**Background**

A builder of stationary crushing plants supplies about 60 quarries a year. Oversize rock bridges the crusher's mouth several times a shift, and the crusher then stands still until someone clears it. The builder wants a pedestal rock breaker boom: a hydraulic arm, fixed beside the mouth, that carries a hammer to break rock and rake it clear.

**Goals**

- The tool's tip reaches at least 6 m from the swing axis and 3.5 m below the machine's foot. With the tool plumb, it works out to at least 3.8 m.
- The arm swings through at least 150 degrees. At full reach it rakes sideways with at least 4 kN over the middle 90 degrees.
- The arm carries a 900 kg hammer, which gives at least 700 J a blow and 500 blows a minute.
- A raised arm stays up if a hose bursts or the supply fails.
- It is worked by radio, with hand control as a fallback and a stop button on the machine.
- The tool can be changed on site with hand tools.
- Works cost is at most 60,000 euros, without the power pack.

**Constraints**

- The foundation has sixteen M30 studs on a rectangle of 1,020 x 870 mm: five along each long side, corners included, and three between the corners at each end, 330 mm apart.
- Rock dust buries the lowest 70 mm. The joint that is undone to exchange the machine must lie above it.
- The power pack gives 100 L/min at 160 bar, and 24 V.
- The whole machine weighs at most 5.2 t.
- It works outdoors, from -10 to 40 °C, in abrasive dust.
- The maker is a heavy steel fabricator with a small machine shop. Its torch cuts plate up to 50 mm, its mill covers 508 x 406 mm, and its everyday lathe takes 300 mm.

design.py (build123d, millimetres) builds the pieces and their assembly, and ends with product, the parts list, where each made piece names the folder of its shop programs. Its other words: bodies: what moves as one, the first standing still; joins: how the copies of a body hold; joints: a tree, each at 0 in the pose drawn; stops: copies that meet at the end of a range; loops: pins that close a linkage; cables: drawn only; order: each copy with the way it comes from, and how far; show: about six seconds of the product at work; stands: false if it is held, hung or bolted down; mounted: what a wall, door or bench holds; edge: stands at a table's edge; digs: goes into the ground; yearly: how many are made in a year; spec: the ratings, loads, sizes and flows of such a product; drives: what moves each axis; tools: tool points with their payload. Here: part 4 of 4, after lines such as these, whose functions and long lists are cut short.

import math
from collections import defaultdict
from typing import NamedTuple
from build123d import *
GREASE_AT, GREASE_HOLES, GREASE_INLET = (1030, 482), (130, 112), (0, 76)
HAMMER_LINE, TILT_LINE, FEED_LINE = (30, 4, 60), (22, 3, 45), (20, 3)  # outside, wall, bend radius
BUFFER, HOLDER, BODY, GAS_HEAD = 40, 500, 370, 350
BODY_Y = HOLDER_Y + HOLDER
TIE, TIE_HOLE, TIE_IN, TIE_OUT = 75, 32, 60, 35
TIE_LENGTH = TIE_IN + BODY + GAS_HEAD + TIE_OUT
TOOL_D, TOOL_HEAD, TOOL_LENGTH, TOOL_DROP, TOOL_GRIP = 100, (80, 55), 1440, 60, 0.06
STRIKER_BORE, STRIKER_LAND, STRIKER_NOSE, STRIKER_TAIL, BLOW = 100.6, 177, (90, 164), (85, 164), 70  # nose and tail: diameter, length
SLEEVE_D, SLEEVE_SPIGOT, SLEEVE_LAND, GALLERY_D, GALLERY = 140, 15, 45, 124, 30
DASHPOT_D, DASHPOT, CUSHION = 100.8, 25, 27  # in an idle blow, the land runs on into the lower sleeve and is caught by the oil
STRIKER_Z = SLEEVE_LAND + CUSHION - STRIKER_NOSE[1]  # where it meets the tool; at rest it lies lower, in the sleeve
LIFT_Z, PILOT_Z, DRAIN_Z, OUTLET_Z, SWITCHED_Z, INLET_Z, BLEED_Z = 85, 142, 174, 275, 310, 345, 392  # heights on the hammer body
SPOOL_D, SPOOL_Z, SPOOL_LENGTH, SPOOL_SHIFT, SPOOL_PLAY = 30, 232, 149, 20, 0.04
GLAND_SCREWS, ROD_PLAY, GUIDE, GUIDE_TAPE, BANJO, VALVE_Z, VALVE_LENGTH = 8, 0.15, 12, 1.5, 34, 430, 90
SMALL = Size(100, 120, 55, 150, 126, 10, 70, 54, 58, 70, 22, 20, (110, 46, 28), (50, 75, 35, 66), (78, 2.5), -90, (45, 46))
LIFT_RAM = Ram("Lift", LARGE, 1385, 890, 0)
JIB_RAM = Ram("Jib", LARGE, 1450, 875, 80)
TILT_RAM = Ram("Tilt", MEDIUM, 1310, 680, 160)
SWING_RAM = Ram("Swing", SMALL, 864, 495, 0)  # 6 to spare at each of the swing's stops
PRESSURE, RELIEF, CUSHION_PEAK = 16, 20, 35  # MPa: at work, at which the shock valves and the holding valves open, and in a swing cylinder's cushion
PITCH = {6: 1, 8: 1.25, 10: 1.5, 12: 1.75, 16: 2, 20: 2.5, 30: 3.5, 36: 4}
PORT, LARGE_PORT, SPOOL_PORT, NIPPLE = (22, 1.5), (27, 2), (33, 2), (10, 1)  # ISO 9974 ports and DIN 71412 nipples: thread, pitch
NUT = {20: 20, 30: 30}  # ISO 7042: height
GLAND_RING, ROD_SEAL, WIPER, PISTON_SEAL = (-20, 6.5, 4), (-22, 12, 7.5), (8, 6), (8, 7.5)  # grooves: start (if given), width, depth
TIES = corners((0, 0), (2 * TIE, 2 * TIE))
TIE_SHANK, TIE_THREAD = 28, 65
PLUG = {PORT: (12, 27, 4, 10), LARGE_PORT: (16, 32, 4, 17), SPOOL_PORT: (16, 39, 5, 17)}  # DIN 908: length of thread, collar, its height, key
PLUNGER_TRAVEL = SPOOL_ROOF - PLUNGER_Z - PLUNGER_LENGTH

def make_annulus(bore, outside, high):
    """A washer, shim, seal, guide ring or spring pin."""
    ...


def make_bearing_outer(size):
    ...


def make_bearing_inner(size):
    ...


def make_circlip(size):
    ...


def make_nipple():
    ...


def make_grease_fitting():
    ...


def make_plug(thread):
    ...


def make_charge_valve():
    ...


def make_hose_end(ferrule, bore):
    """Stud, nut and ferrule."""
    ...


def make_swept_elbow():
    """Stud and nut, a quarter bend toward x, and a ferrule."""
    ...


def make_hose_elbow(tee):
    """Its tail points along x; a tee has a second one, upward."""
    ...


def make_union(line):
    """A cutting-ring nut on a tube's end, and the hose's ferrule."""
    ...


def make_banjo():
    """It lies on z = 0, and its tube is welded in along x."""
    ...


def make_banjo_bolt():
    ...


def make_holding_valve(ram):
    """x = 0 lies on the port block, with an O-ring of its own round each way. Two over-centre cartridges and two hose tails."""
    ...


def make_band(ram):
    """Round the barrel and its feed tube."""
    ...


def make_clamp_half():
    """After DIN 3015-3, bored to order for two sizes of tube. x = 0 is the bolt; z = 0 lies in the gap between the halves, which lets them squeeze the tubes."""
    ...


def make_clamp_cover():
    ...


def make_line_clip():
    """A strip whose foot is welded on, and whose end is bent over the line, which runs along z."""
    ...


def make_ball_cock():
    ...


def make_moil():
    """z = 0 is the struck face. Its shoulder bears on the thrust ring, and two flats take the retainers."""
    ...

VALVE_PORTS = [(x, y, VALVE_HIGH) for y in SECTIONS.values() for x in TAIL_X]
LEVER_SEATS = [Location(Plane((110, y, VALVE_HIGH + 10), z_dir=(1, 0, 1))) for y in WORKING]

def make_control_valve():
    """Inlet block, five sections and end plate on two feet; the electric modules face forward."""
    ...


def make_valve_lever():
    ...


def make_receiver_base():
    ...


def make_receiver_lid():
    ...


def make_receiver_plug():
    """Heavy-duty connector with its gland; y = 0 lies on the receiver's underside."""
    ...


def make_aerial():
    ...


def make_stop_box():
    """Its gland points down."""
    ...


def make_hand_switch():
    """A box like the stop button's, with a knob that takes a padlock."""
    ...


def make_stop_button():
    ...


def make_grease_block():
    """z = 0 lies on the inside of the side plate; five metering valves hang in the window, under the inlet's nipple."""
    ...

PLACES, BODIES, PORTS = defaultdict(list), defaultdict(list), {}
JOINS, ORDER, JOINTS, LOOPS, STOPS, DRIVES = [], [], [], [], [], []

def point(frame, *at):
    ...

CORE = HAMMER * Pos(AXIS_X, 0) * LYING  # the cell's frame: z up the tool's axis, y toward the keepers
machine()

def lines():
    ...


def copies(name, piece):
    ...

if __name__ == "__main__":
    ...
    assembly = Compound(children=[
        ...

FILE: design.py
        *copies("Piston seal 100", make_annulus(SMALL.bore - 2 * PISTON_SEAL[1], SMALL.bore + 2, PISTON_SEAL[0])),  # Piston seal 100
        *copies("Guide ring 100", make_annulus(SMALL.bore - 2 * GUIDE_TAPE, SMALL.bore - 0.1, GUIDE)),  # Guide ring 100
        *copies("Bearing 50 outer", make_bearing_outer(SMALL)),  # Bearing 50 outer
        *copies("Bearing 50 inner", make_bearing_inner(SMALL)),  # Bearing 50 inner
        *copies("Circlip 50", make_circlip(SMALL)),  # Circlip 50
        *copies("Grease nipple", make_nipple()),  # Grease nipple
        *copies("Grease fitting", make_grease_fitting()),  # Grease fitting

        *copies("Plug M22", make_plug(PORT)),  # Plug M22
        *copies("Plug M27", make_plug(LARGE_PORT)),  # Plug M27
        *copies("Plug M33", make_plug(SPOOL_PORT)),  # Plug M33
        *copies("Charge valve", make_charge_valve()),  # Charge valve
        *copies("Hose end", make_hose_end(34, 15)),  # Hose end
        *copies("Small hose end", make_hose_end(28, 10)),  # Small hose end
        *copies("Swept elbow", make_swept_elbow()),  # Swept elbow
        *copies("Hose tee", make_hose_elbow(tee=True)),  # Hose tee
        *copies("Hose elbow", make_hose_elbow(tee=False)),  # Hose elbow
        *copies("Union 30", make_union(HAMMER_LINE)),  # Union 30
        *copies("Union 22", make_union(TILT_LINE)),  # Union 22
        *copies("Banjo", make_banjo()),  # Banjo
        *copies("Banjo bolt", make_banjo_bolt()),  # Banjo bolt
        *copies("Lift holding valve", make_holding_valve(LIFT_RAM)),  # Lift holding valve
        *copies("Jib holding valve", make_holding_valve(JIB_RAM)),  # Jib holding valve
        *copies("Tilt holding valve", make_holding_valve(TILT_RAM)),  # Tilt holding valve
        *copies("Band 150", make_band(LIFT_RAM)),  # Band 150
        *copies("Band 120", make_band(TILT_RAM)),  # Band 120
        *copies("Clamp half", make_clamp_half()),  # Clamp half
        *copies("Clamp cover", make_clamp_cover()),  # Clamp cover
        *copies("Line clip", make_line_clip()),  # Line clip
        *copies("Ball cock", make_ball_cock()),  # Ball cock
        *copies("Moil", make_moil()),  # Moil
        *copies("Control valve", make_control_valve()),  # Control valve
        *copies("Valve lever", make_valve_lever()),  # Valve lever
        *copies("Receiver base", make_receiver_base()),  # Receiver base
        *copies("Receiver lid", make_receiver_lid()),  # Receiver lid
        *copies("Receiver plug", make_receiver_plug()),  # Receiver plug
        *copies("Aerial", make_aerial()),  # Aerial
        *copies("Stop box", make_stop_box()),  # Stop box
        *copies("Stop button", make_stop_button()),  # Stop button
        *copies("Hand switch", make_hand_switch()),  # Hand switch
        *copies("Grease block", make_grease_block()),  # Grease block
    ])


S235, S355, C45, ALLOY, CASE = "mild steel S235", "structural steel S355", "steel C45", "alloy steel 42CrMo4", "case-hardening steel 16MnCr5"
IRON, BRONZE, WIRE, TPU, NYLON = "ductile iron", "phosphor bronze", "spring steel", "TPU", "PA6"
RED, BLACK, BROWN, GREY = "#d8222a paint", "#1f2328 paint", "#4f3f3c paint", "#3d434b paint"
BARE, CHROME, ZINC, DARK, RUBBER, AMBER, WHITE = "steel", "chrome", "zinc steel", "blackened steel", "black rubber", "#d9822b plastic", "white plastic"
VALVE = "proportional directional valve, five sections, 350 bar 130 L/min, with 200 bar shock and suction valves, 24 V modules and hand levers"
HOLDING = f"flanged double over-centre valve 350 bar 90 L/min, relief-compensated for a closed-centre spool, both cartridges set to {10 * RELIEF} bar and sealed"
RADIO = "radio remote control receiver 24 V 10 W, IP65, with two-channel stop relay and fuse"
STOP = "emergency stop button in its box, 24 V, two opening contacts, IP65"
HAND = "padlockable two-way switch in its box, 24 V 5 A, two closing contacts and one opening, IP65"


def made(material, finish, *names, **more):
    finish = "bronze" if material == BRONZE else finish
    return {name: {"folder": name.lower().replace(" ", "_"), "material": material, "finish": finish, **more} for name in names}


def bought(name, finish, **more):
    return {"bought": name, "finish": finish, **more}


def seal(name):
    return bought(name, "#2856b8 plastic", material="TPU")


def step_seal(size):
    return bought(f"step seal {size}, filled PTFE on an NBR ring, 15 m/s", RUBBER, material="NBR rubber")


def o_ring(size):
    return bought(f"ORING {size}", RUBBER, material="NBR rubber 90 Shore A")


def back_up_ring(size):
    return bought(f"scarf-cut back-up ring {size}", WHITE, material="PTFE", flexible=True)


def male(thread, length):
    return {"male": True, "d": thread[0], "pitch": thread[1], "from": [0, 0, 0], "to": [0, 0, -length]}


def female(thread, start, end):
    return {"male": False, "d": thread[0], "pitch": thread[1], "from": start, "to": end}


def inside(port):
    return point(PORTS[port][1], 0, 0, -5)


def oil(start, end, bore, **settings):
    return {"of": "oil", "bar": 10 * PRESSURE, "in": start, "out": end, "bore": bore, **settings}


VALVE_THREADS = [female(PORT, (x, y, z), (x, y, z - 20)) for x, y, z in VALVE_PORTS] + [female((10, PITCH[10]), point(seat, 0, 0, 0), point(seat, 0, 0, -14)) for seat in LEVER_SEATS]
TIE_ROD_THREADS = [dict(male((30, PITCH[30]), 0), **{"from": [0, 0, z], "to": [0, 0, z + TIE_THREAD]}) for z in (0, TIE_LENGTH - TIE_THREAD)]
HOLDER_THREADS = [female((30, PITCH[30]), (x, y, HOLDER), (x, y, HOLDER - TIE_IN - 6)) for x, y in TIES]
GREASE_THREADS = [female((8, PITCH[8]), (x, GREASE_HOLES[1], 0), (x, GREASE_HOLES[1], -20)) for x in (-GREASE_HOLES[0] / 2, GREASE_HOLES[0] / 2)] + [female(NIPPLE, (*GREASE_INLET, 0), (*GREASE_INLET, -12))]
STRIKE = [
    {"move": {"blow": CUSHION + BLOW}, "seconds": 0.15},
    {"move": {"blow": CUSHION, "spool": SPOOL_SHIFT, "plunger": PLUNGER_TRAVEL - SPOOL_SHIFT}, "seconds": 0.05},
    {"move": {"spool": 0, "plunger": PLUNGER_TRAVEL}, "seconds": 0.05},
]

product = {
    "name": "Pedestal rock breaker boom",
    "yearly": 60,
    "pieces": {
        **made(S235, BROWN, "Frame plate", "Frame side", "Frame end", "Frame gusset", "Frame foot"),
        **made(S355, RED, "Base plate", "Front plate", "Pedestal side near", "Pedestal side far", "Rear plate", "Top plate", "Swing lug", "Thick swing lug",
               "Pedestal rib", "Anchor lug", "Valve deck", "Valve leg", "Valve shelf", "Lifting eye", "Kingpost side near", "Kingpost side far", "Kingpost back",
               "Kingpost front", "Kingpost rib", "Tongue", "Swing ear", "Boom side", "Boom top", "Boom bottom", "Boom diaphragm", "Foot cheek near", "Foot cheek far",
               "Head cheek near", "Head cheek far", "Doubler near", "Doubler far", "Clamp bracket", "Jib side", "Jib top", "Jib bottom", "Jib diaphragm",
               "Jib cheek near", "Jib cheek far", "Pivot lug", "Pivot web", "Tilt lug near", "Tilt lug far", "Cock pad", "Bracket base", "Bracket cheek", "Horn near",
               "Horn far", "Horn web", "Housing flange", "Housing side", "Housing front", "Housing back", "Housing sole", "Housing rib", "Housing gusset", "Sole rib",
               "Small lifting eye", "Pivot ring", "Swing ring", "Boom boss", "Heel boss", "Lift base boss", "Tilt boss", "Tongue tube", "Pivot tube", "Keeper",
               "Small keeper"),
        **made(BRONZE, BARE, "Arm bush", "Swing bush"),
        **made(ALLOY, RED, "Arm pin", "Swing pin", "Boom ram pin", "Heel pin", "Lift base pin", "Tilt ram pin", "Swing ram pin"),
        **made(S355, BLACK, "Eye 80", "Cap 150", "Collar 150", "Eye 70", "Cap 120", "Collar 120", "Eye 50", "Cap 100", "Collar 100", "Lift barrel", "Jib barrel",
               "Tilt barrel", "Swing barrel", "Port block 150", "Port block 120", "Saddle 150", "Saddle 120"),
        **made(IRON, BLACK, "Gland 150", "Gland 120", "Gland 100"),
        **made(C45, BARE, "Piston 150", "Piston 120", "Piston 100"),
        **made(C45, CHROME, "Lift rod", "Jib rod", "Tilt rod", "Swing rod"),
        **made(S235, BLACK, "Lift feed tube", "Jib feed tube", "Tilt feed tube", "Cap tube 150", "Cap tube 120"),
        **made(S355, BARE, "Jib stop tube", "Tilt stop tube"),
        **made(S235, GREY, "Hammer line", "Tilt line", "Jib line"),
        **made(ALLOY, BLACK, "Tool holder", threads=HOLDER_THREADS),
        **made(ALLOY, BLACK, "Hammer body", "Gas head", "Hammer valve"),
        **made(ALLOY, BARE, "Thrust ring", "Upper tool bush", "Lower tool bush", "Retainer", "Seal sleeve", "Upper seal sleeve"),
        **made(ALLOY, BARE, "Tie rod", threads=TIE_ROD_THREADS),
        **made(CASE, BARE, "Hammer piston", "Spool", "Plunger"),
        **made(NYLON, WHITE, "Wear pad", "Back pad"),
        **made(TPU, AMBER, "Top buffer", "Bottom buffer"),
        "Bolt M8x20": bought("ISO4017 M8x20", ZINC),
        "Bolt M8x35": bought("ISO4017 M8x35", ZINC),
        "Bolt M8x55": bought("ISO4017 M8x55", ZINC),
        "Bolt M8x60": bought("ISO4017 M8x60", ZINC),
        "Bolt M12x25": bought("ISO4017 M12x25", ZINC),
        "Bolt M16x30": bought("ISO4017 M16x30", ZINC),
        "Bolt M20x75": bought("ISO4017 M20x75", ZINC),
        "Bolt M30x120": bought("hexagon bolt M30x120, grade 10.9", DARK, threads=[male((30, PITCH[30]), 120)]),
        "Nut M30": bought("prevailing-torque nut ISO 7042 M30, grade 10", DARK, threads=[female((30, PITCH[30]), (0, 0, 0), (0, 0, NUT[30]))]),
        "Washer M30": bought("hardened washer 31x56x4", ZINC),
        "Nut M20": bought("prevailing-torque nut ISO 7042 M20, grade 10", ZINC, threads=[female((20, PITCH[20]), (0, 0, 0), (0, 0, NUT[20]))]),
        "Screw M10x20": bought("ISO4762 M10x20", DARK),
        "Screw M10x45": bought("ISO4762 M10x45", DARK),
        "Screw M10x80": bought("ISO4762 M10x80", DARK),
        "Gland screw M16": bought("ISO4762 M16x55", DARK),
        "Gland screw M12": bought("ISO4762 M12x50", DARK),
        "Gland screw M10": bought("ISO4762 M10x40", DARK),
        "Piston bolt M36": bought("socket cap screw M36x80, grade 12.9", DARK, threads=[male((36, PITCH[36]), 80)]),
        "Piston bolt M20": bought("ISO4762 M20x50", DARK),
        "Pad washer": bought("large washer ISO 7093 10.5x30x2.5", ZINC),
        "Shim": bought("pin shim 100x130x1", BARE),
        "Gas O-ring": o_ring("122x5"),
        "Stop pin": bought("heavy spring pin ISO 8752 16x200", DARK),
        "Dowel": bought("ISO2338 16x40", BARE),
        "Dust ring": bought("split pin dust seal 130x6", RUBBER, material="NBR rubber"),
        "Sleeve O-ring": o_ring("132x5"),
        "Oilway O-ring": o_ring("29x3"),
        "Step seal 90": step_seal("90x105x6.3"),
        "Step seal 85": step_seal("85x100x6.3"),
        "Rod seal 90": seal("U-cup rod seal 90x105x12"),
        "Rod seal 70": seal("U-cup rod seal 70x85x12"),
        "Rod seal 55": seal("U-cup rod seal 55x70x12"),
        "Wiper 90": seal("rod wiper 90x102x8"),
        "Gland O-ring 150": o_ring("142x5"),
        "Back-up ring 150": back_up_ring("142x150x1.5"),
        "Rod O-ring 90": o_ring("89x3"),
        "Piston seal 150": seal("piston seal 150x135x8"),
        "Guide ring 150": bought("guide tape 12x1.5, cut to length for bore 150", AMBER, material="PTFE", flexible=True),
        "Bearing 80 outer": bought("spherical plain bearing GE80LO", BARE),
        "Bearing 80 inner": bought("spherical plain bearing GE80LO", BARE),
        "Circlip 80": bought("internal circlip DIN 472 for 120", DARK, material=WIRE),
        "Wiper 70": seal("rod wiper 70x82x8"),
        "Gland O-ring 120": o_ring("112x5"),
        "Back-up ring 120": back_up_ring("112x120x1.5"),
        "Rod O-ring 70": o_ring("69x3"),
        "Piston seal 120": seal("piston seal 120x105x8"),
        "Guide ring 120": bought("guide tape 12x1.5, cut to length for bore 120", AMBER, material="PTFE", flexible=True),
        "Bearing 70 outer": bought("spherical plain bearing GE70LO", BARE),
        "Bearing 70 inner": bought("spherical plain bearing GE70LO", BARE),
        "Circlip 70": bought("internal circlip DIN 472 for 105", DARK, material=WIRE),
        "Wiper 55": seal("rod wiper 55x67x8"),
        "Gland O-ring 100": o_ring("92x5"),
        "Back-up ring 100": back_up_ring("92x100x1.5"),
        "Rod O-ring 55": o_ring("54x3"),
        "Piston seal 100": seal("piston seal 100x85x8"),
        "Guide ring 100": bought("guide tape 12x1.5, cut to length for bore 100", AMBER, material="PTFE", flexible=True),
        "Bearing 50 outer": bought("spherical plain bearing GE50LO", BARE),
        "Bearing 50 inner": bought("spherical plain bearing GE50LO", BARE),
        "Circlip 50": bought("internal circlip DIN 472 for 75", DARK, material=WIRE),
        "Grease nipple": bought("grease nipple DIN 71412 M10x1", ZINC, threads=[male(NIPPLE, 7)]),
        "Grease fitting": bought("grease line fitting M10x1, DN4", ZINC, threads=[male(NIPPLE, 7)]),
        "Plug M22": bought("screw plug DIN 908 M22x1.5 with its sealing ring", ZINC, threads=[male(PORT, PLUG[PORT][0])]),
        "Plug M27": bought("screw plug DIN 908 M27x2 with its sealing ring", ZINC, threads=[male(LARGE_PORT, PLUG[LARGE_PORT][0])]),
        "Plug M33": bought("screw plug DIN 908 M33x2 with its sealing ring", ZINC, threads=[male(SPOOL_PORT, PLUG[SPOOL_PORT][0])]),
        "Charge valve": bought("nitrogen charging valve M16x1.5", ZINC, threads=[male((16, 1.5), 12)]),
        "Hose end": bought("straight hose fitting M22x1.5, DN19", ZINC, threads=[male(PORT, 14)]),
        "Small hose end": bought("straight hose fitting M22x1.5, DN12", ZINC, threads=[male(PORT, 14)]),
        "Swept elbow": bought("swept hose elbow M22x1.5, DN19", ZINC, threads=[male(PORT, 14)]),
        "Hose tee": bought("adjustable hose tee M22x1.5, DN12", ZINC, threads=[male(PORT, 14)]),
        "Hose elbow": bought("adjustable hose elbow M22x1.5, DN12", ZINC, threads=[male(PORT, 14)]),
        "Union 30": bought("cutting-ring union 30S with hose tail DN19", ZINC),
        "Union 22": bought("cutting-ring union 22L with hose tail DN12", ZINC),
        "Banjo": bought("weld-on banjo eye M22 for tube 20", BLACK, material=S235),
        "Banjo bolt": bought("banjo bolt M22x1.5 with two bonded washers", ZINC, threads=[male(PORT, BANJO + 14)]),
        "Lift holding valve": bought(f"{HOLDING}, tails set for the lift cylinder", ZINC, grams=2000),
        "Jib holding valve": bought(f"{HOLDING}, tails set for the jib cylinder", ZINC, grams=2000),
        "Tilt holding valve": bought(f"{HOLDING}, tails set for the tilt cylinder", ZINC, grams=2000),
        "Band 150": bought("stainless band clamp 20 wide, for 180", ZINC, flexible=True),
        "Band 120": bought("stainless band clamp 20 wide, for 150", ZINC, flexible=True),
        "Clamp half": bought("twin pipe clamp half DIN 3015-3, 30 and 22", "#d8222a plastic", material="PA6"),
        "Line clip": bought("weld-on clip 15x2 for a grease hose of 8", RED, material=S235),
        "Clamp cover": bought("cover plate DIN 3015-3", ZINC),
        "Ball cock": bought("two-way ball cock DN20 315 bar", ZINC, grams=2000),
        "Moil": bought("breaker moil point 100x1440", DARK, material=ALLOY),
        "Control valve": bought(VALVE, "#1c1d20 paint", grams=48000, threads=VALVE_THREADS),
        "Valve lever": bought("hand lever M10 for the valve", ZINC, threads=[male((10, PITCH[10]), 12)]),
        "Receiver base": bought(RADIO, "black plastic", material="PA6-GF30", grams=900),
        "Receiver lid": bought(RADIO, "#f2601e plastic", material="PA6-GF30", grams=900),
        "Receiver plug": bought(RADIO, "grey paint", grams=300),
        "Aerial": bought("whip aerial 433 MHz on a magnet foot", "black plastic", grams=400),
        "Stop box": bought(STOP, "#f2c21e plastic", material="PC", grams=250),
        "Stop button": bought(STOP, "#d8222a plastic", material="PC", grams=30),
        "Hand switch": bought(HAND, "black plastic", material="PC", grams=300),
        "Grease block": bought("five-way grease distributor, fed by a gun at its inlet", ZINC, grams=3500, threads=GREASE_THREADS),
    },
    "bodies": BODIES,
    "joins": JOINS,  # every screw and stud in a tapped hole is set with thread-locking compound, which is not listed
    "joints": JOINTS,
    "loops": LOOPS,
    "stops": STOPS,
    # Four axes, each driven at its cylinder's stroke, the swing by two. Over the whole workspace, out to a radius of 6.6 m, arm and hammer ask at most
    # 196 kN of the lift, 79 of the jib and 53 of the tilt cylinder. The swing gives 50 kN m in the middle and 5 at its ends, against 2 of friction.
    "drives": DRIVES,
    "tools": [{"on": "Moil-1", "at": point(CORE, 0, 0, BODY_Y + STRIKER_Z - TOOL_DROP - TOOL_LENGTH), "payload_kg": 900}],
    # Oil: the power pack, which stands apart and is left out, gives 100 L/min at 160 bar through the pressure and return hoses to the valve's inlet block.
    #   Sections: lift, jib and tilt, each by two hoses to its holding valve; swing, to both cylinders crosswise; hammer, through tubes and ball cocks.
    # Grease: a gun on the distributor's nipple feeds both swing pins, the boom's foot and two eyes; every other point has a nipple of its own.
    # Electrics: one rail, 24 V 5 A, fused in the power pack's cabinet, by the supply cable to the valve's plugs, and on by the multicore to the receiver.
    #   The receiver's fuse and stop relay send it back, with five signals, to the valve's modules (0.6 A each). The aerial has its own lead. The arm has no encoders or sensors.
    # Stop: a two-channel loop runs from the cabinet through the button on the pedestal, by a lead of its own, and through the receiver's stop relay, which the radio sender
    #   drops, by four cores of the supply cable. Either opens the pump's contactor and the modules' supply: the oil stops, also for the hand levers, and the holding valves lock the arm.
    # Hand control: the hand switch, by a six-core lead of its own to the cabinet, bridges both channels of the receiver's stop relay and opens the 24 V rail to receiver and modules.
    #   The stop button's contacts stay in the loop.
    "cables": lines(),
    "order": ORDER,
    "show": [
        {"move": {"boom": 14, "jib": 22, "tilt": -20}, "seconds": 1.2},
        {"move": {"swing": 90}, "seconds": 1.8},
        {"move": {"boom": -22, "jib": 32, "tilt": -18}, "seconds": 1.2},
        {"move": {"moil": TOOL_DROP, "blow": CUSHION, "plunger": PLUNGER_TRAVEL}, "seconds": 0.2},
        *STRIKE * 3,
        {"move": {"boom": -8, "jib": -8, "tilt": 30, "moil": 0, "blow": 0, "plunger": 0}, "seconds": 1.2},
        {"move": {"swing": 0, "boom": 0, "jib": 0, "tilt": 0}, "seconds": 1.8},
    ],
    "stands": False,
    "mounted": ["Frame foot-1"],
    "edge": [-1, 0, 1300],  # it stands at the edge of the crusher's mouth, and works below its base
    "digs": ["Moil-1"],
    "spec": {
        "grams": 4_568_000,
        "loads": [{"in": f"{ram.name} barrel-1", "bar": 10 * (CUSHION_PEAK if ram.size.spear else RELIEF)} for ram in (LIFT_RAM, JIB_RAM, TILT_RAM, SWING_RAM)],
        "flows": [
            oil(inside(("Hammer line", "foot", -1)), inside(("Hammer line", "head", -1)), 19),
            oil(inside(("Jib line", "rear", -1)), inside(("Jib line", "front", -1)), 19),
            oil(inside(("hammer", -1)), point(CORE, GALLERY_D / 2 - 7, 0, BODY_Y + SWITCHED_Z), 13, open={"spool": SPOOL_SHIFT}, shut={"spool": 0}),
        ],
    },
}
